**Background**

A city police air unit records road crashes and maps crowded sites. It needs an electric six-rotor drone that photographs the ground straight down and from four oblique sides at the same instant. Two officers take it out of a van and fly it from the roadside. A small workshop will build 60 a year.

**Goals**

- Fly for 25 minutes with the camera payload, at a mean draw of no more than 1,300 W, for which the unit's field charging is planned.
- Carry other payloads of up to 3 kg. Full thrust must be at least 1.75 times the take-off weight with the heaviest of them.
- Travel with its propellers fitted in a van bay 1,320 mm long, 1,320 mm wide and 550 mm high. Officers must pack and unpack it by hand, without tools.
- Let an officer cut all drive power by hand from outside, without opening the craft.
- Need no more than one ordinary hand tool for a battery change.
- Show the crew which end is the nose while it flies.

**Constraints**

- Take-off mass: 15 kg at most with the heaviest payload.
- Batteries: 22.2 V, to suit the chargers that the unit owns.
- Payload: at least 50 mm clear of flat ground.
- Landing: at 2.5 g with the camera payload, taken by half of the landing gear.
- Slopes: it must stand on a 15° slope, and nothing may swing by itself while it is packed there.
- Weather: rain showers. Radio control, video and satellite reception must work with every cover in place.
- Cost: EUR 8,000 a craft at the works, camera payload included, and no more than EUR 3,000 once for special tools.

---

**What the rotors and feet must carry**

I expect 11 kg with the camera payload, which weighs 1.2 kg. With 3 kg in its place the craft weighs 12.8 kg, or 126 N. That is 21 N a rotor in hover, and 1.75 times as much is 37 N. I size the arms for 45 N a rotor. A 2.5 g landing on two of four legs gives 11 × 9.81 × 2.5 / 2 = 135 N, so I take 140 N a foot.

**Air time comes from large propellers**

The motors stand on a 650 mm radius, so neighbours are also 650 mm apart. Propellers of 584 mm (23 inch) leave 66 mm between tips. A 26 inch propeller, 660 mm across, would strike its neighbour. An 18 inch one needs about 584/457 = 1.28 times the hover power.

Two 22.2 V, 16 Ah packs hold 710 Wh. Flying 25 minutes at 1,300 W takes 542 Wh, or 76%. With 18 inch propellers that becomes 98%. A single pack lightens the craft to 9.1 kg, but the flight still needs about 410 Wh from its 355 Wh.

A 250 rpm/V outrunner drives each propeller directly. Hover takes about 0.49 N m, against a rated 0.73. Full throttle takes 1.1 N m, gives 42 N, and draws 1.1/0.038 = 29 A through a 40 A controller. The motor's shaft runs in two 696 ball bearings. The lower one carries the thrust, 45 N against a static rating of some 500 N.

**Fold sideways, half way out**

Rigid arms measure 1,374 mm over the motors even without propellers. Turned by 15° in the van bay, they still need 2 × (650 × cos 15° + 37) = 1,330 mm each way, so they don't fit. An arm folded downward at 349 mm radius would put its motor 301 mm below an axis that is only 274 mm above the ground. So the arms fold sideways by 90°.

A hinge near mid-radius gives the smallest packed circle: each motor ends 472 mm from the centre. With the blades turned to 147° from their arms, the craft is about 1,190 mm across.

**A hinge that stays put, then locks**

At the hinge the thrust gives 45 × 0.301 = 13.5 N m. The top of the seam presses about 14 mm above the pivot's mid-height, so the pull is about 960 N. If the 4.96 mm pin took it all, in double shear, it would see 25 MPa. The pin is hardened 420 stainless steel; the two milled halves are 6061-T6.

Two disc springs load the bronze bushes' flanges with 1,000 N. At an assumed friction of 0.18 the lower flange alone, rubbing at a mean radius of 3.9 mm, holds 1,000 × 0.18 × 0.0039 = 0.7 N m. The outer arm, some 0.55 kg, can give at most 0.55 × 9.81 × 0.301 × sin 15° = 0.42 N m on the slope.

An M5 wing screw passes through two lugs and the tongue between them into a steel nut, so it finds its thread only when the arm is home. A cone under its head sits in a seat offset by 0.06 mm, which draws the seam shut.

**Octagonal arms between two plates**

A round tube could turn in its clamps and tilt the motor. I use octagonal carbon tube, 30 mm high, 22 wide and 1 thick. At the outermost root clamp it carries 45 × 0.442 = 19.9 N m. Its section modulus is about 630 mm³, so the stress is 32 MPa.

Three clamps hold each arm between two 3 mm plates, 40 mm apart. Spread over the plates' 43 mm between centres, a 21 N m root moment puts 490 N into each. Across (76 − 2 × 6.8) × 3 = 187 mm² that is 2.6 MPa, if the clamps tie the plates into one stiff box; a loaded arm must prove it. This lets the cost aim choose phenolic laminate over carbon laminate. The price is a softer frame, so four posts between the plates share the packs' weight.

**Legs on the arms**

Legs under the lower plate would bend that one thin sheet; on the arms, the root clamps share the load between both plates. I clamp them to the front and rear arms at 239.5 mm radius, splayed by 16°. The feet touch about 153 mm to each side of the centreline. On a 15° slope, even a centre of gravity as high as the battery deck, at 337 mm, moves only 90 mm. At its socket the 16 mm leg tube carries 140 × 57 mm = 8 N m, or 48 MPa.

**Five cameras below, batteries above**

One swivelling camera would be cheaper, but can't take five views at once. The pod holds five fixed cameras, one facing down and four at 45°, fired together by one board. It hangs on four dampers of 3.3 N/mm: √(13,200/1.2)/2π = 17 Hz, well below the rotors' 52 to 80 Hz. A fan cools the cameras.

Between lower plate and payload tray the packs, 62 mm high, would also have to clear the pod's damper fittings, which stand 13 mm above the tray. That takes 75 mm where there are 60, and would lower the pod to 42 mm above the ground. So the packs lie strapped on a deck above, under an ASA dome that lets radio pass. The satellite receiver and compass stand on a mast, 151 mm above the top plate.

**Leads through the joint**

Two power leads and a signal lead run inside each arm, through a 10 × 22 mm passage beside the pivot. Rounded nylon liners cover the edges, and a loop in the centre bay gives the length that folding takes. Both battery plugs sit in the open at the nose; pulling them cuts every drive.

**Sixty a year without moulds**

The tooling limit rules out injection moulds. Plates are routed, with rounded inside corners. Clamps, hinges and brackets are milled from 6061-T6. Posts, pins and propeller fittings are turned. The pod's shells, liners, arm collars and battery socket holder are sintered in PA12, which permits the angled camera seats. Only the dome needs a form: it is vacuum-formed, so it has a 3° draft and rounded roots. Seals and battery pad are cut from sheet. Motors, controllers, propellers, tubes, cameras, radios and connectors are bought.

**Building and opening it**

The lower plate takes its posts, power board, battery sockets and lower clamp halves. Each arm is built and wired on the bench, laid in its clamps, drawn out to its collar, capped and plugged in. The pod follows from below, then the top plate, deck, packs, dome, mast and propellers. For a battery change, one hexagon key undoes four captive dome screws.

**Check against the brief**

- Air time, 25 minutes: to be flown; by calculation 24% of the charge is left. With 3 kg it is nearer 20 minutes.
- Draw, 1,300 W: about 1,250 W, from 6 × 159 W at the shafts, an assumed 78% efficiency and 30 W of electronics; to be tested.
- Thrust: 252/126 = 2.0 times the weight with 3 kg; to be tested on a bench.
- Mass: 12.8 kg by estimate, within 15 kg; to be weighed.
- Van bay: met only while the blades are held at their angle, about 1,190 mm across and 476 mm high. As drawn it misses: nothing holds them, and loose blades can reach 2 × (472 + 292) = 1,528 mm across. Before release the craft needs a holder for each propeller, put on and taken off by hand, with its grip tried on the road.
- Packing without tools: open; wing screws and arms work by hand, but the propellers' holders aren't in the model yet. Power cut from outside: met, by pulling both plugs. They lie inside the ring of propellers, whose tips pass 66 mm apart, so the crew's instructions must have the radio's stop switch halt the rotors first. One tool for batteries: met.
- Five views at once: to be timed; one trigger fires all five cameras.
- Nose: orange sleeves mark the two front arms; to be judged in flight.
- 22.2 V: met.
- Ground clearance: met with the camera pod, 57 mm less 1 mm of damper sag, against 50. Other payloads aren't drawn, and must keep the same limit.
- Landing: to be drop-tested; by calculation the leg tube sees 48 MPa and the arm tube 140 × 99 mm / 630 mm³ = 22 MPa, where carbon tube bears some 300. With 3 kg a foot sees 157 N.
- Slope: met for standing by calculation; hinge friction to be tested. The propellers need their holders here too, since wind can turn them.
- Rain and radio: to be tested. The motors and speed controllers carry no rating against water: they must get one from their makers or be replaced, and the power board, in its open-sided bay, needs a coating.
- Cost: not costed; parts and labour must still be priced against EUR 8,000, and special tools against EUR 3,000. Laminate, bought drives and a single forming tool serve it.

Two compromises remain. Changing a whole arm means lifting the top plate. The dome also passes the satellite receiver with only 2 mm to spare. A lead that left it forward would bend at least 10 mm into the dome's path, so it leaves aft, and a cable tie holds it to the mast.

design.py (build123d, millimetres) builds the pieces and their assembly, and ends with product, the parts list, where each made piece names the folder of its shop programs. Its other words: bodies: what moves as one, the first standing still; joins: how the copies of a body hold; joints: a tree, each at 0 in the pose drawn; stops: copies that meet at the end of a range; cables: drawn only; order: each copy with the way it comes from, and how far; show: about six seconds of the product at work; yearly: how many are made in a year; spec: the ratings, loads, sizes and flows of such a product; drives: what moves each axis; tools: tool points with their payload; balances: it walks, flies, swims or balances. Part 1 of 3:

FILE: design.py
"""Police hexacopter with a domed canopy, side-folding octagonal arms and a five-lens mapping pod. The nose points to -x."""

from math import cos, radians, sin, sqrt, tan

from build123d import *


# ---- Layout. Along an arm, x is the radius and z = 0 the tube's axis.
ARM_ANGLES = (30, 90, 150, 210, 270, 330)
LEG_ARMS, FRONT_ARMS = (0, 2, 3, 5), (2, 3)
BLADE_ANGLES = (103, 19, 68, 94, 6, 73)
ARM_Z, MOTOR_R, FOLD_R = 274, 650, 349
FOLD_RANGE = 90
STOW_ANGLE = 147  # of the blades to their arms, for carrying: folded, the craft is 1190 across, and 1030 with its propellers off

# ---- Threads and holes
M3, M3_CORE, M3_CLEAR, M3_SINK = 3, 2.5, 3.4, 6.8  # M3_SINK takes an ISO 10642 head
M4, M4_PITCH = 4, 0.7
M5, M5_CORE, M5_PITCH = 5, 4.2, 0.8
TAP_DEPTH, TAP_RUNOUT = 6, 0.9  # blind M3
LEAD_IN, EDGE = 0.5, 0.3
KEY_HOLE = 7.5  # passes an M3 head and its key
CORNER = 3.4  # inside corners of milled fittings

PLATE, PLATE_GAP = 3, 40
FLOOR_Z, ROOF_Z = ARM_Z - PLATE_GAP / 2, ARM_Z + PLATE_GAP / 2  # the faces that look into the centre bay
TOP_Z = ROOF_Z + PLATE
STAR_TIP, STAR_HALF, STAR_WAIST, STAR_CORNER = 220, 38, 185, 10
HATCH_R, HATCH_L, HATCH_W = 76, 72, 28  # a finger opening over each arm's two plugs
SLOTS_AT, SLOT_L, SLOT_W, SLOT_CORNER = ((-174, -47), (-174, 47), (76, 0)), 30, 28, 6  # one for each pack's plug, and one for the harness
BAY_POST_R, BAY_POST_ANGLES = 104, (60, 120, 240, 300)  # posts that share the packs' weight between the plates

# ---- Arm tubes
TUBE_W, TUBE_H, TUBE_BEVEL = 22, 30, 6
TUBE_WALL, TUBE_START = 1, 150
SOCKET_PLAY = 0.05  # a side, taken up by the pinch screw, and in the fold joints filled with epoxy
# Nylon fittings are bonded to the tubes' ends: they keep the leads off carbon and metal, and prop the wall in the fold's sockets
GLUE_GAP, LINER_WALL, LINER_PLUG, LINER_ROUND, COLLAR_WALL, COLLAR_LIP = 0.1, 1, 12, 0.6, 1.6, 2
BAND_R, BAND_L, BAND_WALL = 510, 62, 0.4

# ---- Tube clamps
CLAMP_RS = (160, 180, 205, 595)
CLAMP_T, CLAMP_HALF, CLAMP_EAR, CLAMP_EAR_TOP = 6.5, 14.5, 21, 6
# The ears' tips meet after a squeeze of 0.2, at about two thirds of the screws' 0.6 N m; the rest goes from ear to ear, and bends neither clamp nor tube
CLAMP_SPLIT, CLAMP_BEVEL = 0.1, 2.5
CLAMP_SCREW_Y, PLATE_SCREW_Y = 17.7, 9.5

# ---- Fold joint, about the seam
SLEEVE_W, SLEEVE_H, SLEEVE_BEVEL = 27, 35, 7.5
INNER_L, OUTER_L = 48, 32
INNER_SOCKET, OUTER_SOCKET = 31, 23
WAY_W, WAY_H, WAY_CORNER = 16, 22, 5  # the cables' way through the motor bracket
FOLD_WAY_W, FOLD_WAY_Y = 10, 4.6  # and past the pivot
PIVOT_D, KNUCKLE_R, KNUCKLE_FLANK, KNUCKLE_GAP = 5, 5.5, 5.2, 0.3
PIVOT_ROOM = KNUCKLE_R + KNUCKLE_GAP
PIVOT_Y = PIVOT_ROOM - SLEEVE_W / 2
KNUCKLE_HALF, FORK_TOP, FORK_PLAY = 6.4, 11.5, 0.2
BUSH_D, BUSH_PRESS, BUSH_L, BUSH_FLANGE_D, BUSH_FLANGE = 7, 0.04, 4, 10, 1
FORK_FLOOR, FORK_ROOF = -KNUCKLE_HALF - BUSH_FLANGE, KNUCKLE_HALF + BUSH_FLANGE + FORK_PLAY
# The pin's head runs in the upper lug and bears on the knuckle. Two nested disc springs under its nut draw the knuckle onto the lower lug
PIN_PLAY, PIN_HEAD_D, PIN_HEAD, PIN_SHANK, PIN_L, PIN_ROOT = 0.04, 7, 5.6, 18, 26.5, 0.3
PIN_RELIEF_D, PIN_RELIEF, PIN_SLOT = 3, 1.1, 1.2
DISC_D, DISC_BORE, DISC_T, DISC_CONE, DISC_SQUEEZE = 10, 4.2, 0.6, 0.25, 0.19
BOSS_L, BLOCK_L, BOSS_Y, BOSS_CORNER = 22, 12, 26, 5
# The wing screw runs right through lugs and tongue into a steel nut, so it finds its thread only with the arm home, and still bolts
# the arm if it comes loose. Its cone presses the tongue onto the lower lug, and in an offset seat draws the seam shut
LOCK_X, LOCK_Y, LOCK_L, LOCK_HEAD_Z = -14, 20, 40, 18.4
LOCK_FLOOR, LOCK_LUG_Z, LOCK_CLEAR, LOCK_NUT_HOLE, LOCK_DRAW = -11.5, 9.5, 5.5, 6.4, 0.06
CONE_D, CONE_TIP_D, CONE_ANGLE = 8, 6, 60
TONGUE_TOP, TONGUE_BOTTOM = LOCK_LUG_Z - 0.1, LOCK_FLOOR + 0.05
PINCH_L, PINCH_HALF, PINCH_DROP, PINCH_Z = 13, 6, -25.5, -21.9
SLIT, SLIT_SAW_R, SLIT_Z = 1, 25, -33

# ---- Motor bracket and plate, about the motor's axis
BRACKET_X0, BRACKET_X1, BRACKET_HALF, BRACKET_SOCKET = -39, -25, 16, 12
RAIL_END, RAIL_IN, RAIL_T = 19, 9, 5
HANGER_HALF, HANGER_R, HANGER_Z = 5.5, 4.5, -1
PORT_D, PORT_Z = 2.5, 5
MOTOR_PITCH, MOTOR_PLATE_R, MOTOR_PLATE_HOLE = 25, 24, 13  # four M3 on a square
MOTOR_Z = PLATE_GAP / 2 + PLATE
ESC_L, ESC_W, ESC_H, ESC_THREAD = 44, 26, 13, 7
# The controller is screwed to one hanger. Its other screw's head is a dowel in the other hanger, and two ledges keep it level
ESC_PLAY, ESC_DOWEL_HOLE, LEDGE_Z = 0.6, 5.6, HANGER_Z + ESC_H / 2 + 0.1

# ---- Motor, spacer and propeller, from the motor's foot
MOTOR_D, BELL_Z0, BELL_Z1, BELL_TOP, MOTOR_BASE_D = 74, 4, 20, 23, 46
SLOTS, POLES, STATOR_D, STATOR_Z0, STATOR_Z1 = 24, 28, 65, 7, 15
SHAFT_D, BEARING_D, BEARING_W, BEARING_ZS = 6, 15, 5, (1, 11)  # size 696
SPACER_D, SPACER_H, PILOT_H, PILOT_PLAY = 28, 11, 4, 0.04
HUB_D, HUB_H, HUB_PCD, CAP_D, CAP_H = 34, 6, 18, 32, 3
# radius, chord, blade angle, thickness
BLADE = ((11, 25, 0, 4.6), (20, 27, 4, 4.4), (38, 35, 15, 4.2), (60, 47, 21, 4), (88, 53, 19, 3.8), (125, 49, 14, 3.4),
         (170, 41, 10, 2.8), (215, 32, 8, 2.2), (255, 23, 7, 1.7), (280, 16, 6, 1.3), (292, 8, 6, 0.9))

# ---- Legs, about the bracket's middle
LEG_R, LEG_CLAMP_PITCH, LEG_SPLAY = 239.5, 23, 16
LEG_D, LEG_WALL, LEG_ROOT = 16, 1, (3, 0, -29)
SADDLE_L, SADDLE_EAR, SADDLE_WAIST, SADDLE_WAIST_Z, SADDLE_THREAD = 30, -12, 12, -22, 7
LEG_SOCKET_D, LEG_SOCKET_L, LEG_SOCKET_DEPTH = 20, 27, 29
LEG_LUG_HALF, LEG_LUG_OUT, LEG_PINCH = 5, 17, (13.4, 20)
FOOT_D, FOOT_L, FOOT_SOLE, FOOT_EDGE, FOOT_STRETCH = 20, 22, 5, 6, 0.8
LEG_REACH = (ARM_Z + LEG_ROOT[2] - FOOT_EDGE - (FOOT_D / 2 - FOOT_EDGE) * sin(radians(LEG_SPLAY))) / cos(radians(LEG_SPLAY)) + FOOT_EDGE
LEG_L = LEG_REACH - FOOT_SOLE + LEG_SOCKET_DEPTH - LEG_SOCKET_L

# ---- Dome
DOME_X, DOME_R, DOME_RISE, DOME_RIM = -32, 174, 3.3, 185
DOME_WALL, DOME_DRAFT, DOME_ROOT = 1.5, 3, 3.5
# Soft foam keeps the rain off the top plate's openings; four spacers take the screws' load and set its squeeze
SEAL_T, SEAL_IN, DOME_SPACER_D, DOME_SPACER_H = 3, 174, 5, 2
DOME_Z = TOP_Z + DOME_SPACER_H
DOME_SCREW_R, DOME_SCREW_ANGLES = 180.3, (35, 136, 224, 325)
# The screws take a hexagon key. Their thin shanks float in the flange, and the threaded spacers keep them captive;
# undone, their threads lie free in the posts' counterbores
DOME_HOLE, DOME_SCREW_L, DOME_SCREW_THREAD, POST_COUNTERBORE = 3.6, 16, 4.5, 5
POST_D, POST_THREAD = 7.94, 9  # 5/16 inch bar

# ---- Under the dome
DECK_X, DECK_L, DECK_W, DECK_CORNER = -20, 200, 156, 8
DECK_POSTS = [(DECK_X + a * 92, b * 68) for a in (-1, 1) for b in (-1, 1)] + [(DECK_X, b * 40) for b in (-1, 1)]
DECK_Z, DECK_WINDOW, DECK_WINDOW_AT = TOP_Z + PLATE_GAP, (56, 44), (46, 34)
PACK_L, PACK_W, PACK_H, PACK_EDGE, PAD_T = 190, 77, 62, 5, 2
PACK_Z = DECK_Z + PLATE + PAD_T
STRAP_W, STRAP_T, STRAP_PITCH = 25, 1.5, 110
# Hollow silicone dampers keep the rotors' 50 to 160 Hz from the instruments: the flight controller's 66 g ride at 23 Hz, the pod's 1.2 kg at 17 Hz
DAMPER_H, PILOT_DAMPER_D, PILOT_DAMPER_HOLE = 12, 12, 5
PILOT_SIZE, PILOT_MOUNTS, PILOT_EAR_T = (64, 42, 16), (48, 56), 3  # the flight controller
LINK_AT, LINK_SIZE = (-62, 118), (70, 40, 16)
RECEIVER_AT, RECEIVER_SIZE = (-62, -112), (42, 24, 10)

# ---- Power board
BOARD_T, BOARD_LIFT, POWER_FLAT, POWER_HOLE_R, BOARD_HOLE = 1.6, 6, 66, 66, 3.2
POWER_Z = FLOOR_Z + BOARD_LIFT + BOARD_T
POWER_HOLES = [(POWER_HOLE_R * cos(radians(a)), POWER_HOLE_R * sin(radians(a))) for a in (60, 120, 240, 300)]
XT60_R, XT60_PITCH, XT60_HOLE, SIGNAL_R = 58.5, 7.2, 2.7, 47
PACK_PLUS, PACK_MINUS, WIRE_HOLE = (-48, 7), (-63, 6), 4.5
HARNESS_PORT, BACKUP_PORT, POD_PORT, LINK_PORT = (46, 0), (37, 6), (62, 0), (0, 26)

# ---- Battery plugs: they pull straight out at the nose, with a finger's room on both sides of each
XT90_X, XT90_Y, XT90_T, XT90_H, XT90_L, XT90_NOSE, XT90_PITCH = -185, 18, 11, 21, 21, 9, 11
XT90_FLANGE, XT90_FLANGE_W, XT90_FLANGE_H, XT90_SCREWS = 3, 16, 38, 30
HOLDER_X, HOLDER_T, HOLDER_W, HOLDER_RIB_L, HOLDER_RIB_W = XT90_X + XT90_FLANGE, 9, 56, 22, 9

# ---- Satellite mast and arming button. The compass keeps its heading: the puck is screwed to its seat, seat and ferrule are bonded
# to the rod in a jig, the thumb screw enters the ferrule's one tapped hole, and a dowel clocks the base. The mast sways at 36 Hz, under the rotors' band.
MAST_AT, MAST_D, MAST_TOP = (176, -36), 4, 448
MAST_FOOT_D, MAST_FOOT, MAST_BASE_D, MAST_BASE_H, MAST_SCREW_Z = 22, 3, 12, 38, 17
MAST_SOCKET, MAST_PLAY, FERRULE_D, FERRULE_FOOT, FERRULE_THREAD = 25, 0.1, 7, 9, 4.3
DOWEL_D, DOWEL_L, DOWEL_Y, DOWEL_PRESS, DOWEL_HOLE = 2, 6, -8.2, 0.02, 2.05
SEAT_D, SEAT_T, SEAT_STEM_D, SEAT_STEM = 30, 2, 8, 7
PUCK_D, PUCK_H, PUCK_NOSE, PUCK_LEAD_Z = 60, 12, 32, 4.2
PUCK_AFT, PUCK_SCREW_Y, PUCK_THREAD = 6, 10, 5  # the puck sits aft of the rod, and its lead leaves aft, so that the dome lifts past both
TIE_Z, TIE_W, TIE_T, TIE_REACH = 382, 2.5, 1, 4  # a cable tie holds the lead beside the rod
BUTTON_AT, BUTTON_HOLE = (157, -125), 7.2

# ---- Payload tray and pod. The pod's heights are above the floor.
TRAY_L, TRAY_W, TRAY_CORNER, TRAY_POST_D, TRAY_POST_L = 140, 168, 8, 6.35, 60
TRAY_POSTS = [(a * x, b * 77) for x in (44, 58) for a in (-1, 1) for b in (-1, 1)]
TRAY_Z, TRAY_WINDOW = FLOOR_Z - PLATE - TRAY_POST_L - PLATE, (56, 110)
POD_X, POD_MOUNTS, POD_TOP = 12, 80, TRAY_Z - DAMPER_H
# The pod hangs by four standoffs on washers that lie on the dampers' upper halves; the washers can't pass the tray's holes
POD_DAMPER_D, POD_DAMPER_HOLE, STANDOFF_D, STANDOFF_L, STANDOFF_THREAD, POD_WASHER_D, POD_WASHER_T = 18, 10, 5, 25, 8, 15, 1
BOWL = ((0, 57), (35, 59), (65, 66), (86, 80), (100, 100), (105, 122), (100, 147))  # radius, height
POD_SEAM_R, POD_SEAM = BOWL[-1]
POD_WALL, POD_PLAY, SEAM_PLAY, POD_ROOF = 2.4, 0.3, 0.6, 3
COVER_TOP_R, COVER_SHOULDER = 93, 8
NOTCH_ANGLE, NOTCH_Z, NOTCH_FOOT, NOTCH_MOUTH, NOTCH_CORNER, PANEL_INSET = 217, 119, 58, 76, 6, 1.2
POD_SCREW_R, POD_LUG_Z, POD_BOSS_D = 74, 140, 9
# The cover's foot presses a foam gasket on a ledge in the bowl. Rain that enters the seam runs round outside it, and out behind the panel
LEDGE_R, GASKET_IN, GASKET_OUT, GASKET_GAP, DRAIN_D, DRAIN_R = 88, 90, 96, 2, 3, 21
# A fan draws 5 m3/h in under a rain hood and blows it over the cameras; it leaves by louvres that slope down and out.
# The cameras' 15 W then warm the air by 10 K, and their finned cases stand some 25 K over ambient
FAN_AT, FAN_W, FAN_T, FAN_BORE, FAN_PITCH, HOOD_GAP = (0, 45), 40, 10, 38, 32, 7
LOUVRE_ANGLES, LOUVRE_ARC, LOUVRE_ZS = (-20, 10, 40), 22, (152, 158.5, 165)
LOUVRE_W, LOUVRE_SLOPE, LOUVRE_LAND = 2, 35, 1
INSERT_D, INSERT_L, PILOT_HOLE = 4, 6, 2.3
OBLIQUE, OBLIQUE_AT, NADIR_Z = 45, (55, 74), 61  # lens fronts
LENS_D, LENS_L, CAMERA_W, CAMERA_L, CAMERA_EARS, CAMERA_EAR_T = 26, 16, 30, 14, 37, 3
WINDOW_D, WINDOW_T, WINDOW_GAP, HOOD_D = 30, 1.5, 0.5, 34.5
TRIGGER_AT, TRIGGER_SIZE, TRIGGER_HOLES, TRIGGER_DROP = (0, -8), (72, 60), (63, 51), 8
TRIGGER_Z = POD_TOP - POD_ROOF - TRIGGER_DROP
CAMERA_PORTS = ((0, 0), (18, 0), (0, 22), (-24, 0), (0, -22))  # on the trigger board
FEED_PORT, FAN_PORT = (30, 12), (-24, 17)
USB_AT, USB_SIZE, USB_EARS, USB_EAR_T = (54, 4), (24, 50, 9), 58, 2  # the hub by which the service lead reads all five cameras
# Each camera's leads lie in a service loop, so that the bowl comes far enough off the cover for a hand to reach their plugs
SLACK_R, SLACK_ANGLES, SLACK_TOP, SLACK_BOTTOM = 76, (160, 55, 135, 235, 305), 148, 118
GROMMET_HOLE, GROMMET_BORE, GROMMET_RIM, GROMMET_LIP, ROOF_GROMMET = 10, 7.5, 2, 1.5, (163, -18)
POD_GROMMET_HOLE, POD_LEAD, POD_GROMMETS = 6.5, 3.4, ((68, -28), (61, -38))  # each seals on its one lead
VIDEO_ANGLE, VIDEO_Z, VIDEO_R, VIDEO_BOSS_D, VIDEO_WALL = 165, 160, 90.5, 14, 6  # the video lead unplugs at the pod
SMA_D, SMA_PITCH, SMA_L, SMA_FLANGE, SMA_GRIP, SMA_PLUG_L = 6.35, 0.706, 13.5, 2, 4.5, 18  # SMA, IEC 61169-15
FEED_AT, FEED_D, FEED_BUSH, FEED_FLANGE, FEED_NOSE, FEED_PLUG_L = (92, 0), 8, 8, 3, 7, 26  # the pod unplugs under the bottom plate

LOW = (Align.CENTER, Align.CENTER, Align.MIN)
HIGH = (Align.CENTER, Align.CENTER, Align.MAX)


# ---------------------------------------------------------------- Sketches, places and features that several pieces share
def polar(r, angle, y=0):
    a = radians(angle)
    return r * cos(a) - y * sin(a), r * sin(a) + y * cos(a)


def grid(x_pitch, y_pitch, at=(0, 0)):
    return [(at[0] + a * x_pitch / 2, at[1] + b * y_pitch / 2) for a in (-1, 1) for b in (-1, 1)]


def mirrored(half):
    """A closed outline from its right half."""
    return [*half, *[(-u, v) for u, v in reversed(half)]]


def along_x(x):
    return Plane.YZ.offset(x)


def along_y(y):
    """A plane at y whose sketches read x, z, and whose normal is -y."""
    return Plane.XZ.offset(-y)


def octagon(w, h, bevel, corner=0):
    with BuildSketch(mode=Mode.PRIVATE) as s:
        Rectangle(w, h)
        chamfer(s.vertices(), bevel)
        if corner:
            fillet(s.vertices(), corner)
    return s.sketch


def tube_section(grow=0):
    return octagon(TUBE_W + 2 * grow, TUBE_H + 2 * grow, TUBE_BEVEL + grow * (2 - sqrt(2)), CORNER + grow)


def pinched_section(half, top, bevel_top, with_lug=True):
    """A sleeve's outline, with the lug for its pinch screw underneath."""
    low = -SLEEVE_H / 2
    upper = [(half, top - bevel_top), (half - bevel_top, top)] if bevel_top else [(half, top)]
    with BuildSketch(mode=Mode.PRIVATE) as s:
        Polygon(*mirrored([(PINCH_HALF, PINCH_DROP), (PINCH_HALF, low), (half, low + half - PINCH_HALF), *upper]), align=None)
        fillet([v for v in s.vertices() if abs(v.Y - low) < 0.01], CORNER)
        if not with_lug:
            with Locations((0, low)):
                Rectangle(2 * half, SLEEVE_H, align=(Align.CENTER, Align.MAX), mode=Mode.SUBTRACT)
    return s.sketch


def sleeve_section(with_lug=False):
    return pinched_section(SLEEVE_W / 2, SLEEVE_H / 2, SLEEVE_BEVEL, with_lug)


def tube_socket(mouth, depth, way):
    """The room for a tube's end, with its lead-in; way is +1 if it runs from the mouth toward +x."""
    with BuildPart(mode=Mode.PRIVATE) as p:
        extrude(along_x(mouth) * tube_section(SOCKET_PLAY), way * depth)
        loft([along_x(mouth) * tube_section(SOCKET_PLAY + LEAD_IN), along_x(mouth + way * LEAD_IN) * tube_section(SOCKET_PLAY)], ruled=True)
    return p.part


def pinch_cut(at, half, saw_at):
    """A slit in the plane y = 0 and the M3 screw across it: clear on +y, tapped on -y."""
    with BuildPart(mode=Mode.PRIVATE) as p:
        with Locations(along_y(0) * Pos(*saw_at)):
            Cylinder(SLIT_SAW_R, SLIT)
        with Locations(along_y(0) * Pos(*at)):
            Cylinder(M3 / 2, half + 1, align=LOW)
            Cylinder(M3_CLEAR / 2, half + 1, align=HIGH)
    return p.part


def tapped(depth=TAP_DEPTH):
    """A blind M3 hole, from z = 0 down."""
    drilled = depth + TAP_RUNOUT
    with BuildPart(mode=Mode.PRIVATE) as p:
        with BuildSketch(Plane.XZ):
            Polygon((0, 0), (0, -drilled - 0.3 * M3_CORE), (M3_CORE / 2, -drilled), (M3_CORE / 2, -depth), (M3 / 2, -depth), (M3 / 2, 0), align=None)
        revolve(axis=Axis.Z)
    return p.part


def turned(profile):
    """A round piece from its half outline, as (radius, z)."""
    with BuildPart(mode=Mode.PRIVATE) as p:
        with BuildSketch(Plane.XZ):
            Polygon(*profile, align=None)
        revolve(axis=Axis.Z)
    return p.part


ROOT_SCREWS = [polar(r, a, s * PLATE_SCREW_Y) for a in ARM_ANGLES for r in CLAMP_RS[:3] for s in (-1, 1)]
DOME_HOLES = [polar(DOME_SCREW_R, a) for a in DOME_SCREW_ANGLES]
DOME_POSTS = [(DOME_X + x, y) for x, y in DOME_HOLES]
POD_HANGERS = grid(POD_MOUNTS, POD_MOUNTS, (POD_X, 0))
MOTOR_HOLES = grid(MOTOR_PITCH, MOTOR_PITCH)
HUB_HOLES = [polar(HUB_PCD / 2, a) for a in (0, 90, 180, 270)]
BRACKET_MID = (BRACKET_X0 + BRACKET_X1) / 2
MOTOR_PLATE_SCREWS = [(x, s * PLATE_SCREW_Y) for x in (CLAMP_RS[3] - MOTOR_R, BRACKET_MID) for s in (-1, 1)]
SADDLE_HOLES = grid(LEG_CLAMP_PITCH, 2 * CLAMP_SCREW_Y)
INNER_PINCH, OUTER_PINCH = (PINCH_L / 2 - INNER_L, PINCH_Z), (OUTER_L - PINCH_L / 2, PINCH_Z)
LEG_AXIS = Pos(LEG_ROOT) * Rot(0, -LEG_SPLAY, 0)  # the leg runs along its -z
LEG_SCREW = (LEG_AXIS * Pos(-LEG_PINCH[0], 0, -LEG_PINCH[1])).position
LEG_SAW = (LEG_AXIS * Pos(-LEG_LUG_OUT - 8, 0, -LEG_PINCH[1] - 2)).position
BAY_POSTS = [polar(BAY_POST_R, a) for a in BAY_POST_ANGLES]
HOLDER_SCREWS = [(HOLDER_X + x, 0) for x in (HOLDER_T / 2, HOLDER_RIB_L - HOLDER_RIB_W / 2)]
FLANGE_SCREWS = grid(2 * XT90_Y, XT90_SCREWS)
DOWEL_AT = (MAST_AT[0], MAST_AT[1] + DOWEL_Y)
PUCK_SCREWS = [(0, s * PUCK_SCREW_Y) for s in (-1, 1)]
TRIGGER_SCREWS, FAN_SCREWS = grid(*TRIGGER_HOLES, TRIGGER_AT), grid(FAN_PITCH, FAN_PITCH, FAN_AT)
USB_SCREWS = [(USB_AT[0], USB_AT[1] + s * USB_EARS / 2) for s in (-1, 1)]
VIDEO_PORT = Rot(0, 0, VIDEO_ANGLE) * Pos(VIDEO_R, 0, VIDEO_Z) * Rot(0, 90, 0)  # on the cover's inside; z points out
POD_SCREWS = [polar(POD_SCREW_R, a) for a in (0, 90, 180, 270)]
# each camera looks along the -z of its place, from the lens's front
CAMERAS = [Pos(0, 0, NADIR_Z), *[Rot(0, 0, a) * Pos(OBLIQUE_AT[0], 0, OBLIQUE_AT[1]) * Rot(0, -OBLIQUE, 0) for a in (0, 90, 180, 270)]]


# ---------------------------------------------------------------- Plates
def star():
    with BuildSketch(mode=Mode.PRIVATE) as s:
        with BuildLine():
            for a in ARM_ANGLES:
                Line(polar(STAR_TIP, a, -STAR_HALF), polar(STAR_TIP, a, STAR_HALF))
                ThreePointArc(polar(STAR_TIP, a, STAR_HALF), polar(STAR_WAIST, a + 30), polar(STAR_TIP, a + 60, -STAR_HALF))
        make_face()
        fillet(s.vertices(), STAR_CORNER)
    return s.sketch


def make_bottom_plate():
    with BuildPart() as p:
        with BuildSketch():
            add(star())
            with Locations(*ROOT_SCREWS, *DOME_POSTS, *BAY_POSTS, *TRAY_POSTS, *POWER_HOLES, *HOLDER_SCREWS):
                Circle(M3_CLEAR / 2, mode=Mode.SUBTRACT)
            with Locations(FEED_AT):
                Circle(FEED_D / 2 + 0.15, mode=Mode.SUBTRACT)
        extrude(amount=PLATE)
    return p.part


def make_top_plate():
    with BuildPart() as p:
        with BuildSketch() as s:
            add(star())
            with Locations((DOME_X, 0)):
                Circle(DOME_RIM + 1)
            fillet([v for v in s.vertices() if abs((Vector(v) - Vector(DOME_X, 0)).length - DOME_RIM - 1) < 0.01], STAR_CORNER / 2)
            with PolarLocations(HATCH_R, 6, start_angle=ARM_ANGLES[0]):
                SlotOverall(HATCH_L, HATCH_W, mode=Mode.SUBTRACT)
            with Locations(*SLOTS_AT):
                RectangleRounded(SLOT_L, SLOT_W, SLOT_CORNER, mode=Mode.SUBTRACT)
            with Locations(*DOME_POSTS, *BAY_POSTS, *DECK_POSTS, *HOLDER_SCREWS, MAST_AT):
                Circle(M3_CLEAR / 2, mode=Mode.SUBTRACT)
            with Locations(*grid(*PILOT_MOUNTS)):
                Circle(PILOT_DAMPER_HOLE / 2, mode=Mode.SUBTRACT)
            with Locations(DOWEL_AT):
                Circle(DOWEL_HOLE / 2, mode=Mode.SUBTRACT)
            with Locations(BUTTON_AT):
                Circle(BUTTON_HOLE / 2, mode=Mode.SUBTRACT)
            with Locations(ROOF_GROMMET):
                Circle(GROMMET_HOLE / 2, mode=Mode.SUBTRACT)
        extrude(amount=PLATE)
        with Locations(*[(x, y, PLATE) for x, y in ROOT_SCREWS]):
            CounterSinkHole(M3_CLEAR / 2, M3_SINK / 2, counter_sink_angle=90)
    return p.part


def make_battery_deck():
    with BuildPart() as p:
        with BuildSketch():
            RectangleRounded(DECK_L, DECK_W, DECK_CORNER)
            with Locations(*grid(2 * DECK_WINDOW_AT[0], 2 * DECK_WINDOW_AT[1])):
                RectangleRounded(*DECK_WINDOW, DECK_CORNER, mode=Mode.SUBTRACT)
        extrude(amount=PLATE)
        with Locations(*[(x - DECK_X, y, PLATE) for x, y in DECK_POSTS]):
            CounterSinkHole(M3_CLEAR / 2, M3_SINK / 2, counter_sink_angle=90)
    return p.part


def make_battery_pad():
    with BuildPart() as p:
        with BuildSketch():
            RectangleRounded(PACK_L - 16, DECK_W - 12, DECK_CORNER)
            with Locations(*grid(2 * DECK_WINDOW_AT[0], 2 * DECK_WINDOW_AT[1])):
                RectangleRounded(*DECK_WINDOW, DECK_CORNER, mode=Mode.SUBTRACT)
            with Locations(*[(0, y) for x, y in DECK_POSTS if x == DECK_X]):
                Circle(KEY_HOLE / 2 + 0.5, mode=Mode.SUBTRACT)
        extrude(amount=PAD_T)
    return p.part


def make_payload_tray():
    with BuildPart() as p:
        with BuildSketch():
            RectangleRounded(TRAY_L, TRAY_W, TRAY_CORNER)
            with Locations((POD_X, 0)):
                RectangleRounded(*TRAY_WINDOW, TRAY_CORNER, mode=Mode.SUBTRACT)
            with Locations(*TRAY_POSTS):
                Circle(M3_CLEAR / 2, mode=Mode.SUBTRACT)
            with Locations(*POD_HANGERS):
                Circle(POD_DAMPER_HOLE / 2, mode=Mode.SUBTRACT)
            with Locations(*[(POD_X + x, y) for x, y in POD_SCREWS]):  # the bowl comes off with the pod in place
                Circle(KEY_HOLE / 2, mode=Mode.SUBTRACT)
        extrude(amount=PLATE)
    return p.part


def make_motor_plate():
    tail = CLAMP_RS[3] - MOTOR_R - 6
    with BuildPart() as p:
        with BuildSketch() as s:
            Circle(MOTOR_PLATE_R)
            Rectangle(-tail, 2 * BRACKET_HALF, align=(Align.MAX, Align.CENTER))
            fillet([v for v in s.vertices() if v.X < 0], 4)
            Circle(MOTOR_PLATE_HOLE / 2, mode=Mode.SUBTRACT)
            with Locations(*MOTOR_HOLES):
                Circle(M3_CLEAR / 2, mode=Mode.SUBTRACT)
        extrude(amount=PLATE)
        with Locations(*[(x, y, PLATE) for x, y in MOTOR_PLATE_SCREWS]):
            CounterSinkHole(M3_CLEAR / 2, M3_SINK / 2, counter_sink_angle=90)
    return p.part


# ---------------------------------------------------------------- Arm fittings
def clamp_half(ear_hole):
    top = PLATE_GAP / 2
    with BuildPart() as p:
        with BuildSketch(Plane.YZ):
            Polygon(*mirrored([(CLAMP_EAR, CLAMP_SPLIT), (CLAMP_EAR, CLAMP_EAR_TOP), (CLAMP_HALF, CLAMP_EAR_TOP),
                               (CLAMP_HALF, top - CLAMP_BEVEL), (CLAMP_HALF - CLAMP_BEVEL, top)]), align=None)
            add(tube_section(), mode=Mode.SUBTRACT)
        extrude(amount=CLAMP_T / 2, both=True)
        with Locations((0, -CLAMP_SCREW_Y, 0), (0, CLAMP_SCREW_Y, 0)):
            Cylinder(ear_hole / 2, top, align=LOW, mode=Mode.SUBTRACT)
        with Locations((0, -PLATE_SCREW_Y, top), (0, PLATE_SCREW_Y, top)):
            add(tapped(), mode=Mode.SUBTRACT)
    return p.part


def make_clamp_cap():
    return clamp_half(M3_CLEAR)


def make_clamp_base():
    return clamp_half(M3)


def pivot_nose(way):
    """The plan of the pivot's lugs or knuckle, whose round end points to way * x."""
    with BuildSketch(mode=Mode.PRIVATE) as s:
        with Locations((0, -SLEEVE_W / 2)):
            Rectangle(2 * KNUCKLE_R, PIVOT_ROOM + KNUCKLE_R, align=(Align.CENTER, Align.MIN))
        fillet([v for v in s.vertices() if way * v.X > 0], KNUCKLE_R)
        with Locations((0, PIVOT_Y + KNUCKLE_FLANK)):
            Rectangle(SLEEVE_W, SLEEVE_W, align=(Align.CENTER, Align.MIN), mode=Mode.SUBTRACT)
    return s.sketch


def pivot_notches(way, floor):
    """The room above and below the pivot, in the half that lies toward way * x."""
    with BuildPart(mode=Mode.PRIVATE) as p:
        with BuildSketch(Plane.XY.offset(floor)):
            with Locations((way * (PIVOT_ROOM - SLEEVE_W / 2), PIVOT_Y + PIVOT_ROOM)):
                RectangleRounded(SLEEVE_W, SLEEVE_W, PIVOT_ROOM, align=(Align.CENTER, Align.MAX))
        extrude(amount=SLEEVE_H / 2)
        mirror(about=Plane.XY)
    return p.part


def way_section(inset=0):
    with BuildSketch(mode=Mode.PRIVATE) as s:
        with Locations((FOLD_WAY_Y, 0)):
            SlotOverall(WAY_H - 2 * inset, FOLD_WAY_W - 2 * inset, rotation=90)
    return s.sketch


def fold_way():
    with BuildPart(mode=Mode.PRIVATE) as p:
        extrude(along_x(0) * way_section(), INNER_L, both=True)
    return p.part


def make_inner_hinge():
    side, top = SLEEVE_W / 2, SLEEVE_H / 2
    with BuildPart() as p:
        # the pivot's lugs keep within the sleeve's outline
        extrude(pivot_nose(1), FORK_TOP, both=True)
        extrude(along_x(0) * sleeve_section(), KNUCKLE_R, mode=Mode.INTERSECT)
        extrude(along_x(-INNER_L) * sleeve_section(), INNER_L)
        extrude(along_x(-INNER_L) * sleeve_section(with_lug=True), PINCH_L)
        add(pivot_notches(-1, FORK_TOP), mode=Mode.SUBTRACT)
        with Locations((0, FOLD_WAY_Y, FORK_FLOOR)):
            Box(2 * PIVOT_ROOM, SLEEVE_W, FORK_ROOF - FORK_FLOOR, align=(Align.CENTER, Align.MAX, Align.MIN), mode=Mode.SUBTRACT)
        # the lock's lugs
        with BuildSketch(Plane.XY.offset(-top)) as plan:
            with Locations((0, BOSS_Y)):
                Rectangle(BOSS_L, BOSS_Y - FOLD_WAY_Y, align=(Align.MAX, Align.MAX))
            fillet(plan.vertices().group_by(Axis.X)[0].sort_by(Axis.Y)[-1], BOSS_CORNER)
        extrude(amount=SLEEVE_H)
        with Locations((0, side, LOCK_FLOOR)):
            Box(BOSS_L, BOSS_Y, LOCK_LUG_Z - LOCK_FLOOR, align=(Align.MAX, Align.MIN, Align.MIN), mode=Mode.SUBTRACT)
        add(tube_socket(-INNER_L, INNER_SOCKET, 1), mode=Mode.SUBTRACT)
        add(fold_way(), mode=Mode.SUBTRACT)
        with Locations((0, PIVOT_Y, FORK_TOP)):
            Hole(PIVOT_D / 2)
            CounterSinkHole(PIN_HEAD_D / 2, PIN_HEAD_D / 2 + EDGE, depth=FORK_TOP, counter_sink_angle=90)
        with Locations((LOCK_X, LOCK_Y, top)):
            Hole(LOCK_NUT_HOLE / 2)
            CounterSinkHole(CONE_D / 2, CONE_D / 2 + EDGE, depth=top, counter_sink_angle=90)
        add(pinch_cut(INNER_PINCH, PINCH_HALF, (INNER_PINCH[0], SLIT_Z)), mode=Mode.SUBTRACT)
    return p.part


def make_outer_hinge():
    side = SLEEVE_W / 2
    with BuildPart() as p:
        extrude(along_x(OUTER_L) * sleeve_section(with_lug=True), -PINCH_L)
        extrude(along_x(OUTER_L) * sleeve_section(), -OUTER_L)
        # the lock block, and the tongue that lies between the inner half's lugs
        with BuildSketch(Plane.YZ) as head:
            add(sleeve_section())
            Rectangle(BOSS_Y, -2 * TONGUE_BOTTOM, align=(Align.MIN, Align.CENTER))
            fillet([v for v in head.vertices() if abs(abs(v.Y) + TONGUE_BOTTOM) < 0.01 and 0 < v.X < side], CORNER)
        extrude(amount=BLOCK_L)
        with BuildSketch(Plane.XY.offset(TONGUE_BOTTOM)) as tongue:
            with Locations((0, BOSS_Y)):
                Rectangle(BOSS_L, BOSS_Y - side - KNUCKLE_GAP, align=(Align.MAX, Align.MAX))
            fillet(tongue.vertices().group_by(Axis.X)[0], BOSS_CORNER)
        extrude(amount=TONGUE_TOP - TONGUE_BOTTOM)
        # the knuckle; folded, its side and the walls of its notches stop on the inner half
        extrude(pivot_nose(-1), KNUCKLE_HALF, both=True)
        add(pivot_notches(1, KNUCKLE_HALF), mode=Mode.SUBTRACT)
        add(tube_socket(OUTER_L, OUTER_SOCKET, -1), mode=Mode.SUBTRACT)
        add(fold_way(), mode=Mode.SUBTRACT)
        with Locations((0, PIVOT_Y, KNUCKLE_HALF)):
            CounterSinkHole(BUSH_D / 2, BUSH_D / 2 + 0.3, counter_sink_angle=90)
        with Locations((LOCK_X + LOCK_DRAW, LOCK_Y, TONGUE_TOP)):
            CounterSinkHole(LOCK_CLEAR / 2, CONE_D / 2, counter_sink_angle=CONE_ANGLE)
        add(pinch_cut(OUTER_PINCH, PINCH_HALF, (OUTER_L, SLIT_Z)), mode=Mode.SUBTRACT)
    return p.part


PIN_R, PIN_HEAD_R = (PIVOT_D - PIN_PLAY) / 2, (PIN_HEAD_D - PIN_PLAY) / 2


def make_pivot_pin():
    with BuildPart() as p:
        add(turned([(0, -PIN_L), (M4 / 2 - LEAD_IN, -PIN_L), (M4 / 2, LEAD_IN - PIN_L), (M4 / 2, -PIN_SHANK), (PIN_R - EDGE, -PIN_SHANK), (PIN_R, EDGE - PIN_SHANK),
                    (PIN_R, 0), (PIN_HEAD_R, 0), (PIN_HEAD_R, PIN_HEAD - EDGE), (PIN_HEAD_R - EDGE, PIN_HEAD), (0, PIN_HEAD)]))
        fillet(p.edges().filter_by(GeomType.CIRCLE).filter_by_position(Axis.Z, -0.1, 0.1).sort_by(SortBy.RADIUS)[0], PIN_ROOT)
        with BuildSketch(Plane.XY.offset(-PIN_SHANK)):
            Circle(PIVOT_D)
            Circle(PIN_RELIEF_D / 2, mode=Mode.SUBTRACT)
        extrude(amount=-PIN_RELIEF, mode=Mode.SUBTRACT)
        with Locations((0, 0, PIN_HEAD)):  # a screwdriver holds it here while the nut is set
            Box(2 * PIN_HEAD_D, PIN_SLOT, PIN_SLOT, align=HIGH, mode=Mode.SUBTRACT)
    return p.part


CONE_R, CONE_SHANK = (CONE_D - PIN_PLAY) / 2, LOCK_HEAD_Z - TONGUE_TOP
CONE_L = CONE_SHANK + (CONE_R - CONE_TIP_D / 2) / tan(radians(CONE_ANGLE / 2))


def make_lock_cone():
    with BuildPart() as p:
        add(turned([(0, -CONE_L), (CONE_TIP_D / 2, -CONE_L), (CONE_R, -CONE_SHANK), (CONE_R, -EDGE), (CONE_R - EDGE, 0), (0, 0)]))
        Hole(M5 / 2)
    return p.part


def fold_liner(floor):
    """A plug in a tube's end, whose nose lines the cables' way from the socket's floor to the seam."""
    with BuildPart() as p:
        extrude(along_x(floor) * tube_section(-TUBE_WALL - GLUE_GAP), LINER_PLUG)
        chamfer(p.edges().group_by(Axis.X)[-1], EDGE)
        extrude(along_x(floor) * way_section(GLUE_GAP), EDGE - floor)
        extrude(along_x(0) * way_section(LINER_WALL), floor + LINER_PLUG, mode=Mode.SUBTRACT)
        ends = p.faces().filter_by(Axis.X).sort_by(Axis.X)
        fillet([edge for end in (ends[0], ends[-1]) for edge in end.inner_wires()[0].edges()], LINER_ROUND)
    return p.part


def make_inner_liner():
    return fold_liner(INNER_L - INNER_SOCKET)


def make_outer_liner():
    return fold_liner(OUTER_L - OUTER_SOCKET)


def make_root_collar():  # it butts on the first clamp: that sets the arm's length, and keeps the arm from pulling out
    length = CLAMP_RS[0] - CLAMP_T / 2 - TUBE_START
    with BuildPart() as p:
        extrude(along_x(-COLLAR_LIP) * tube_section(GLUE_GAP + COLLAR_WALL), COLLAR_LIP + length)
        extrude(along_x(0) * tube_section(GLUE_GAP), length, mode=Mode.SUBTRACT)
        extrude(along_x(0) * tube_section(-COLLAR_LIP), -COLLAR_LIP, mode=Mode.SUBTRACT)
        ends = p.faces().filter_by(Axis.X).sort_by(Axis.X)
        fillet(ends[0].inner_wires()[0].edges(), COLLAR_LIP - LEAD_IN)
        chamfer(ends[-1].inner_wires()[0].edges(), EDGE)
    return p.part


def make_socket_holder():
    with BuildPart() as p:
        with BuildSketch() as s:
            Rectangle(HOLDER_T, HOLDER_W, align=(Align.MIN, Align.CENTER))
            Rectangle(HOLDER_RIB_L, HOLDER_RIB_W, align=(Align.MIN, Align.CENTER))
            fillet(s.vertices(), 1.5)
        extrude(amount=PLATE_GAP)
        front = along_x(0) * Pos(0, PLATE_GAP / 2) * Rot(180, 0, 0)
        with Locations(*[front * Pos(side * XT90_Y, 0) for side in (-1, 1)]):
            Box(XT90_T + 2 * POD_PLAY, XT90_H + 2 * POD_PLAY, HOLDER_T, align=HIGH, mode=Mode.SUBTRACT)
        with Locations(*[front * Pos(*at) for at in FLANGE_SCREWS]):
            Hole(PILOT_HOLE / 2, depth=HOLDER_T)
        with Locations(*[(x - HOLDER_X, y, z) for x, y in HOLDER_SCREWS for z in (0, PLATE_GAP)]):
            Hole(PILOT_HOLE / 2, depth=8.5)
    return p.part


def make_motor_bracket():
    top, under = PLATE_GAP / 2, PLATE_GAP / 2 - RAIL_T
    with BuildPart() as p:
        # rails under the motor plate, each with a hanger for the speed controller
        with BuildSketch(Plane.XZ) as side:
            Polygon((BRACKET_X1 - 1, top), (BRACKET_X1 - 1, 0), (BRACKET_X1, 0), (BRACKET_X1, under), (-HANGER_HALF, under), (-HANGER_R, HANGER_Z),
                    (HANGER_R, HANGER_Z), (HANGER_HALF, under), (RAIL_END - 2, under), (RAIL_END, under + 2), (RAIL_END, top), align=None)
            fillet([v for v in side.vertices() if abs(v.Y - under) < 0.01 and v.X < 10], CORNER)
            with Locations((0, HANGER_Z)):
                Circle(HANGER_R)
                Circle(M3_CLEAR / 2, mode=Mode.SUBTRACT)
        extrude(amount=BRACKET_HALF, both=True)
        with Locations((0, -ESC_PLAY / 2, LEDGE_Z)):
            Box(24, ESC_W + ESC_PLAY, top, align=HIGH, mode=Mode.SUBTRACT)
        with Locations(along_y(0) * Pos(0, HANGER_Z)):
            Cylinder(ESC_DOWEL_HOLE / 2, BRACKET_HALF, align=LOW, mode=Mode.SUBTRACT)
        with BuildSketch():
            with Locations((BRACKET_X1, 0)):
                RectangleRounded(60, 2 * RAIL_IN, CORNER, align=(Align.MIN, Align.CENTER))
        extrude(amount=top, mode=Mode.SUBTRACT)
        extrude(along_x(BRACKET_X0) * pinched_section(BRACKET_HALF, top, 0), BRACKET_X1 - BRACKET_X0)
        add(tube_socket(BRACKET_X0, BRACKET_SOCKET, 1), mode=Mode.SUBTRACT)
        with BuildSketch(along_x(BRACKET_X0)):
            RectangleRounded(WAY_W, WAY_H, WAY_CORNER)
        extrude(amount=BRACKET_X1 - BRACKET_X0, mode=Mode.SUBTRACT)
        with Locations(*[along_y(0) * Pos(BRACKET_MID, s * PORT_Z) for s in (-1, 1)]):
            Cylinder(PORT_D / 2, 2 * BRACKET_HALF, mode=Mode.SUBTRACT)
        with Locations(*[(x, y, top) for x, y in MOTOR_HOLES]):
            Hole(M3_CLEAR / 2, depth=RAIL_T + 1)
        with Locations(*[(x, y, top) for x, y in MOTOR_PLATE_SCREWS[2:]]):
            add(tapped(), mode=Mode.SUBTRACT)
        add(pinch_cut((BRACKET_MID, PINCH_Z), PINCH_HALF, (BRACKET_MID, SLIT_Z)), mode=Mode.SUBTRACT)
    return p.part


def make_leg_bracket():
    with BuildPart() as p:
        with BuildSketch(Plane.YZ):
            Polygon(*mirrored([(SADDLE_WAIST, -40), (SADDLE_WAIST, SADDLE_WAIST_Z), (CLAMP_EAR, SADDLE_EAR), (CLAMP_EAR, -CLAMP_SPLIT)]), align=None)
        extrude(amount=SADDLE_L / 2, both=True)
        fillet(p.edges().filter_by(Axis.X).filter_by_position(Axis.Z, SADDLE_WAIST_Z - 0.1, SADDLE_WAIST_Z + 0.1), 5)
        extrude(along_x(0) * tube_section(), SADDLE_L, both=True, mode=Mode.SUBTRACT)
        split(bisect_by=Plane(LEG_AXIS), keep=Keep.TOP)  # the underside is square to the leg
        with BuildSketch(Plane(LEG_AXIS)) as socket:
            Circle(LEG_SOCKET_D / 2)
            Rectangle(LEG_LUG_OUT, 2 * LEG_LUG_HALF, align=(Align.MAX, Align.CENTER))
            fillet([v for v in socket.vertices() if -LEG_LUG_OUT + 1 < v.X < 0], CORNER)
        extrude(amount=-LEG_SOCKET_L)
        with Locations(LEG_AXIS * Pos(0, 0, -LEG_SOCKET_L) * Rot(180, 0, 0)):
            CounterSinkHole(LEG_D / 2 + SOCKET_PLAY, LEG_D / 2 + SOCKET_PLAY + LEAD_IN, depth=LEG_SOCKET_DEPTH, counter_sink_angle=90)
        with Locations(*[(x, y, -CLAMP_SPLIT) for x, y in SADDLE_HOLES]):
            add(tapped(SADDLE_THREAD), mode=Mode.SUBTRACT)
        add(pinch_cut((LEG_SCREW.X, LEG_SCREW.Z), LEG_LUG_HALF + 2, (LEG_SAW.X, LEG_SAW.Z)), mode=Mode.SUBTRACT)
    return p.part


# ---------------------------------------------------------------- Turned pieces
def post(d, length, counterbore=0):
    with BuildPart() as p:
        Cylinder(d / 2, length, align=LOW)
        chamfer(p.edges().filter_by(GeomType.CIRCLE), EDGE)
        with Locations(Pos(0, 0, length - counterbore), Rot(180, 0, 0)):
            add(tapped(POST_THREAD), mode=Mode.SUBTRACT)
        if counterbore:
            with Locations((0, 0, length)):
                Hole(M3_CLEAR / 2, depth=counterbore)
    return p.part


def make_dome_post():
    return post(POST_D, PLATE_GAP, POST_COUNTERBORE)


def make_frame_post():
    return post(POST_D, PLATE_GAP)


def make_tray_post():
    return post(TRAY_POST_D, TRAY_POST_L)


SPIGOT_R, SHAFT_RECESS = (SHAFT_D - PILOT_PLAY) / 2, 4


def make_propeller_spacer():
    r, top = SPACER_D / 2, SPACER_H + PILOT_H
    with BuildPart() as p:
        add(turned([(0, 0), (r - EDGE, 0), (r, EDGE), (r, SPACER_H - EDGE), (r - EDGE, SPACER_H), (SPIGOT_R, SPACER_H),
                    (SPIGOT_R, top - LEAD_IN), (SPIGOT_R - LEAD_IN, top), (0, top)]))
        with Locations(Rot(180, 0, 0)):  # the pilot for the motor's shaft
            CounterSinkHole(SHAFT_D / 2 + 0.05, SHAFT_D / 2 + 0.05 + EDGE, depth=SHAFT_RECESS, counter_sink_angle=90)
        with Locations(*[(x, y, SPACER_H) for x, y in HUB_HOLES]):
            Hole(M3_CLEAR / 2)
    return p.part


CAP_BEVEL = 1.5


def make_propeller_cap():
    with BuildPart() as p:
        Cylinder(CAP_D / 2, CAP_H, align=LOW)
        chamfer(p.edges().sort_by(Axis.Z)[-1], CAP_BEVEL)
        with Locations(*[(x, y, CAP_H) for x, y in HUB_HOLES]):
            CounterSinkHole(M3_CLEAR / 2, M3_SINK / 2, counter_sink_angle=90)
    return p.part


def make_mast_base():
    foot, r = MAST_FOOT_D / 2, MAST_BASE_D / 2
    with BuildPart() as p:
        add(turned([(0, 0), (foot, 0), (foot, MAST_FOOT - EDGE), (foot - EDGE, MAST_FOOT), (r, MAST_FOOT), (r, MAST_BASE_H - 1), (r - 1, MAST_BASE_H), (0, MAST_BASE_H)]))
        with Locations((0, 0, MAST_BASE_H)):
            CounterSinkHole((FERRULE_D + MAST_PLAY) / 2, (FERRULE_D + MAST_PLAY) / 2 + EDGE, depth=MAST_SOCKET, counter_sink_angle=90)
        with Locations(Rot(180, 0, 0)):
            add(tapped(), mode=Mode.SUBTRACT)
        with Locations(along_x(0) * Pos(0, MAST_SCREW_Z)):
            Cylinder((M3 + MAST_PLAY) / 2, r, align=LOW, mode=Mode.SUBTRACT)
        with Locations((0, DOWEL_Y, 0)):
            Hole((DOWEL_D - DOWEL_PRESS) / 2, depth=MAST_FOOT)
    return p.part


FERRULE_SCREW_Z = MAST_SCREW_Z - MAST_BASE_H + MAST_SOCKET


def make_mast_ferrule():
    with BuildPart() as p:
        Cylinder(FERRULE_D / 2, MAST_SOCKET, align=LOW)
        chamfer(p.edges().filter_by(GeomType.CIRCLE), EDGE)
        with Locations((0, 0, MAST_SOCKET)):
            CounterSinkHole((MAST_D + MAST_PLAY) / 2, (MAST_D + MAST_PLAY) / 2 + EDGE, depth=MAST_SOCKET - FERRULE_FOOT, counter_sink_angle=90)
        with Locations(along_x(FERRULE_D / 2) * Pos(0, FERRULE_SCREW_Z)):
            add(tapped(FERRULE_THREAD), mode=Mode.SUBTRACT)
    return p.part


def make_mast_seat():
    r, stem = SEAT_D / 2, SEAT_STEM_D / 2
    with BuildPart() as p:
        add(turned([(0, 0), (0, -SEAT_T - SEAT_STEM), (stem - EDGE, -SEAT_T - SEAT_STEM), (stem, -SEAT_T - SEAT_STEM + EDGE), (stem, -SEAT_T),
                    (r - EDGE, -SEAT_T), (r, -SEAT_T + EDGE), (r, 0)]))
        Hole((MAST_D + MAST_PLAY) / 2)
        with Locations(*PUCK_SCREWS):
            Hole(M3_CLEAR / 2)
    return p.part


# ---------------------------------------------------------------- Dome and pod
def dome_line(out, rim=DOME_RIM):
    """The dome's face from crown to rim: out = 0 inside, DOME_WALL outside."""
    r, a, root = DOME_R - DOME_WALL + out, radians(DOME_DRAFT), DOME_ROOT - out
    belt = (r * cos(a), DOME_RISE + r * sin(a))
    foot_z = out + root * (1 - sin(a))
    foot = (belt[0] + (belt[1] - foot_z) * tan(a), foot_z)
    with BuildLine(mode=Mode.PRIVATE) as line:
        RadiusArc((0, DOME_RISE + r), belt, r)
        Line(belt, foot)
        RadiusArc(foot, (foot[0] + root * cos(a), out), -root)
        Line((foot[0] + root * cos(a), out), (rim, out))
    return line.line


def make_dome():
    with BuildPart() as p:
        with BuildSketch(Plane.XZ):
            with BuildLine():
                add([dome_line(0), dome_line(DOME_WALL)])
                Line((DOME_RIM, 0), (DOME_RIM, DOME_WALL))
                Line((0, DOME_RISE + DOME_R - DOME_WALL), (0, DOME_RISE + DOME_R))
            make_face()
        revolve(axis=Axis.Z)
        with Locations(*DOME_HOLES):
            Cylinder(DOME_HOLE / 2, 4 * DOME_WALL, mode=Mode.SUBTRACT)
    return p.part


def make_dome_seal():
    with BuildPart() as p:
        with BuildSketch():
            Circle(DOME_RIM)
            Circle(SEAL_IN, mode=Mode.SUBTRACT)
            with Locations(*DOME_HOLES):
                Circle(DOME_SPACER_D / 2 - 0.4, mode=Mode.SUBTRACT)  # grips its spacer
        extrude(amount=SEAL_T)
    return p.part

def bowl_body(inset, past=0):
    """The bowl as a solid, inset from its outside; past carries it on above the seam."""
    ends = ((1, 0), (-0.35, 1))
    outside = Edge.make_spline([Vector(*q) for q in BOWL], [Vector(*t) for t in ends])
    points = [outside @ (i / 12) + (outside % (i / 12)).rotate(Axis.Z, 90) * inset for i in range(12)]
    points = [(0, BOWL[0][1] + inset), *[(q.X, q.Y) for q in points[1:]], (POD_SEAM_R - inset, POD_SEAM)]
    with BuildPart(mode=Mode.PRIVATE) as p:
        with BuildSketch(Plane.XZ):
            with BuildLine():
                Spline(*points, tangents=ends)
                Polyline(points[-1], *([(points[-1][0], POD_SEAM + past)] if past else []), (0, POD_SEAM + past), points[0])
            make_face()
        revolve(axis=Axis.Z)
    return p.part


def notch_body(inset):
    """The notch in the bowl's rim that the cover's service panel fills."""
    flare = (NOTCH_MOUTH - NOTCH_FOOT) / 2 / (POD_SEAM - NOTCH_Z)
    with BuildPart(mode=Mode.PRIVATE) as p:
        with BuildSketch(Plane(Rot(0, 0, NOTCH_ANGLE) * along_x(70).location)) as s:
            Polygon(*mirrored([(NOTCH_FOOT / 2 - inset, NOTCH_Z + inset), (NOTCH_MOUTH / 2 + 2 * flare - inset, POD_SEAM + 2)]), align=None)
            fillet(s.vertices().group_by(Axis.Y)[0], NOTCH_CORNER)
        extrude(amount=50)
    return p.part


def pod_bowl():
    recess = PANEL_INSET + POD_WALL + SEAM_PLAY
    with BuildPart(mode=Mode.PRIVATE) as backing:  # the wall that closes the notch behind the panel
        add(notch_body(-POD_WALL))
        split(bisect_by=Plane.XY.offset(POD_LUG_Z), keep=Keep.BOTTOM)
        add(bowl_body(recess + POD_WALL, past=3), mode=Mode.SUBTRACT)
    with BuildPart(mode=Mode.PRIVATE) as fittings:  # lens hoods with their screw bosses, and lugs for the cover
        for camera in CAMERAS:
            with BuildSketch(Plane(camera * Pos(0, 0, LENS_L))):
                Circle(HOOD_D / 2)
                SlotCenterToCenter(CAMERA_EARS, 7, rotation=90)
            extrude(amount=-55)
        with BuildSketch(Plane.XY.offset(POD_LUG_Z)):
            with PolarLocations(POD_SCREW_R + 18, 4):
                SlotCenterToCenter(36, POD_BOSS_D + 1)
        extrude(amount=-12)
        with BuildSketch(Plane.XY.offset(POD_LUG_Z)):  # the gasket's ledge
            Circle(2 * LEDGE_R)
            Circle(LEDGE_R, mode=Mode.SUBTRACT)
        extrude(amount=-POD_WALL)
        add(backing.part)
        add(bowl_body(POD_WALL / 3), mode=Mode.INTERSECT)
    with BuildPart(mode=Mode.PRIVATE) as notch:
        add(notch_body(0))
        add(bowl_body(recess, past=3), mode=Mode.SUBTRACT)
    with BuildPart(mode=Mode.PRIVATE) as p:
        add(bowl_body(0))
        add(bowl_body(POD_WALL, past=1), mode=Mode.SUBTRACT)
        add(fittings.part)
        add(notch.part, mode=Mode.SUBTRACT)
        with Locations((0, 0, NADIR_Z)), PolarLocations(DRAIN_R, 4, start_angle=45):
            Hole(DRAIN_D / 2, depth=10)
        for camera in CAMERAS:
            with Locations(camera * Pos(0, 0, LENS_L)):
                CounterSinkHole(LENS_D / 2 + POD_PLAY, LENS_D / 2 + POD_PLAY + LEAD_IN, depth=LENS_L + 2, counter_sink_angle=90)
                with Locations((0, -CAMERA_EARS / 2), (0, CAMERA_EARS / 2)):
                    Hole(PILOT_HOLE / 2, depth=8.5)
            with Locations(camera * Pos(0, 0, -WINDOW_GAP)):
                Cylinder(WINDOW_D / 2 + POD_PLAY, 50, align=HIGH, mode=Mode.SUBTRACT)
        with Locations(*[(x, y, POD_LUG_Z) for x, y in POD_SCREWS]):
            Hole(INSERT_D / 2, depth=INSERT_L + 1.5)
    return p.part


ON_EDGE = Rot(0, 0, 45) * Rot(0, 90, 0)  # the bowl is sintered on its edge, across the powder bed's diagonal


def make_pod_bowl():
    with BuildPart() as p:
        with Locations(ON_EDGE):
            add(pod_bowl())
    return p.part


def louvre_section():
    """A slot that slopes down and out, about the wall's middle. Its roof runs out level and its floor runs in level, so the slats have blunt edges."""
    half, fall, knee = LOUVRE_W / 2 / cos(radians(LOUVRE_SLOPE)), tan(radians(LOUVRE_SLOPE)), POD_WALL / 2 - LOUVRE_LAND
    roof = [(-POD_WALL, half + fall * POD_WALL), (knee, half - fall * knee), (POD_WALL, half - fall * knee)]
    with BuildSketch(mode=Mode.PRIVATE) as s:
        Polygon(*roof, *[(-u, -v) for u, v in roof], align=None)
    return s.sketch


def make_pod_cover():
    r, ceiling, foot = POD_SEAM_R - POD_WALL - SEAM_PLAY, POD_TOP - POD_ROOF, POD_LUG_Z + GASKET_GAP
    lean = (r - COVER_TOP_R) / (POD_TOP - POD_SEAM - 1)
    with BuildPart(mode=Mode.PRIVATE) as panel:
        add(bowl_body(PANEL_INSET))
        add(bowl_body(PANEL_INSET + POD_WALL, past=1), mode=Mode.SUBTRACT)
        add(notch_body(SEAM_PLAY), mode=Mode.INTERSECT)
    with BuildPart() as p:
        with BuildSketch(Plane.XZ) as s:
            Polygon((0, ceiling), (COVER_TOP_R - POD_WALL, ceiling), (r - POD_WALL, POD_SEAM + 1), (r - POD_WALL, foot + POD_WALL), (GASKET_IN, foot + POD_WALL), (GASKET_IN, foot),
                    (r - LEAD_IN, foot), (r, foot + LEAD_IN), (r, POD_SEAM + 1), (COVER_TOP_R, POD_TOP), (0, POD_TOP), align=None)
            fillet([v for v in s.vertices() if v.X > 1 and v.Y > POD_TOP - 0.1], COVER_SHOULDER)
            fillet([v for v in s.vertices() if v.X > 1 and abs(v.Y - ceiling) < 0.01], COVER_SHOULDER - POD_WALL)
        revolve(axis=Axis.Z)
        add(panel.part)
        # columns for the pod's screws, holes for the standoffs and bosses for the trigger board and the hub
        with Locations(*[(x, y, POD_LUG_Z) for x, y in POD_SCREWS]):
            Cylinder(POD_BOSS_D / 2, ceiling - POD_LUG_Z + 1, align=LOW)
            Cylinder(M3_CLEAR / 2 + 0.2, POD_TOP - POD_LUG_Z, align=LOW, mode=Mode.SUBTRACT)
        with Locations(*[(x, y, POD_TOP) for x, y in grid(POD_MOUNTS, POD_MOUNTS)]):
            Hole(M3_CLEAR / 2 + 0.2, depth=POD_ROOF)
        with Locations(*[(x, y, TRIGGER_Z) for x, y in (*TRIGGER_SCREWS, *USB_SCREWS)]):
            Cylinder(3.5, TRIGGER_DROP + 1, align=LOW)
            Cylinder(PILOT_HOLE / 2, TRIGGER_DROP + 1, align=LOW, mode=Mode.SUBTRACT)
        with Locations(*[(x, y, POD_TOP) for x, y in POD_GROMMETS]):
            Hole(POD_GROMMET_HOLE / 2, depth=POD_ROOF)
        # the fan's inlet, with a kerb, and a hood on four posts that also take the fan's screws
        with Locations((*FAN_AT, POD_TOP)):
            Cylinder(FAN_BORE / 2 + 2, 2, align=LOW)
            Hole(FAN_BORE / 2, depth=POD_ROOF)
        with BuildSketch(Plane.XY.offset(POD_TOP + HOOD_GAP)):
            with Locations(FAN_AT):
                RectangleRounded(FAN_W + 4, FAN_W + 4, 5)
        extrude(amount=2)
        with Locations(*[(x, y, ceiling) for x, y in FAN_SCREWS]):
            Cylinder(3.2, POD_ROOF + HOOD_GAP, align=LOW)
            Cylinder(PILOT_HOLE / 2, POD_ROOF + HOOD_GAP - 2, align=LOW, mode=Mode.SUBTRACT)
        # the louvres follow the wall
        for a in LOUVRE_ANGLES:
            with BuildSketch(Plane.XZ.rotated((0, 0, a - LOUVRE_ARC / 2))):
                with Locations(*[(r - POD_WALL / 2 - lean * (z - POD_SEAM - 1), z) for z in LOUVRE_ZS]):
                    add(louvre_section())
            revolve(axis=Axis.Z, revolution_arc=LOUVRE_ARC, mode=Mode.SUBTRACT)
        with Locations(VIDEO_PORT):
            Cylinder(VIDEO_BOSS_D / 2, VIDEO_WALL, align=LOW)
            Cylinder(SMA_D / 2 + 0.2, VIDEO_WALL, align=LOW, mode=Mode.SUBTRACT)
    return p.part


def make_pod_gasket():
    with BuildPart() as p:
        with BuildSketch():
            Circle(GASKET_OUT)
            Circle(GASKET_IN, mode=Mode.SUBTRACT)
        extrude(amount=SEAL_T)
    return p.part
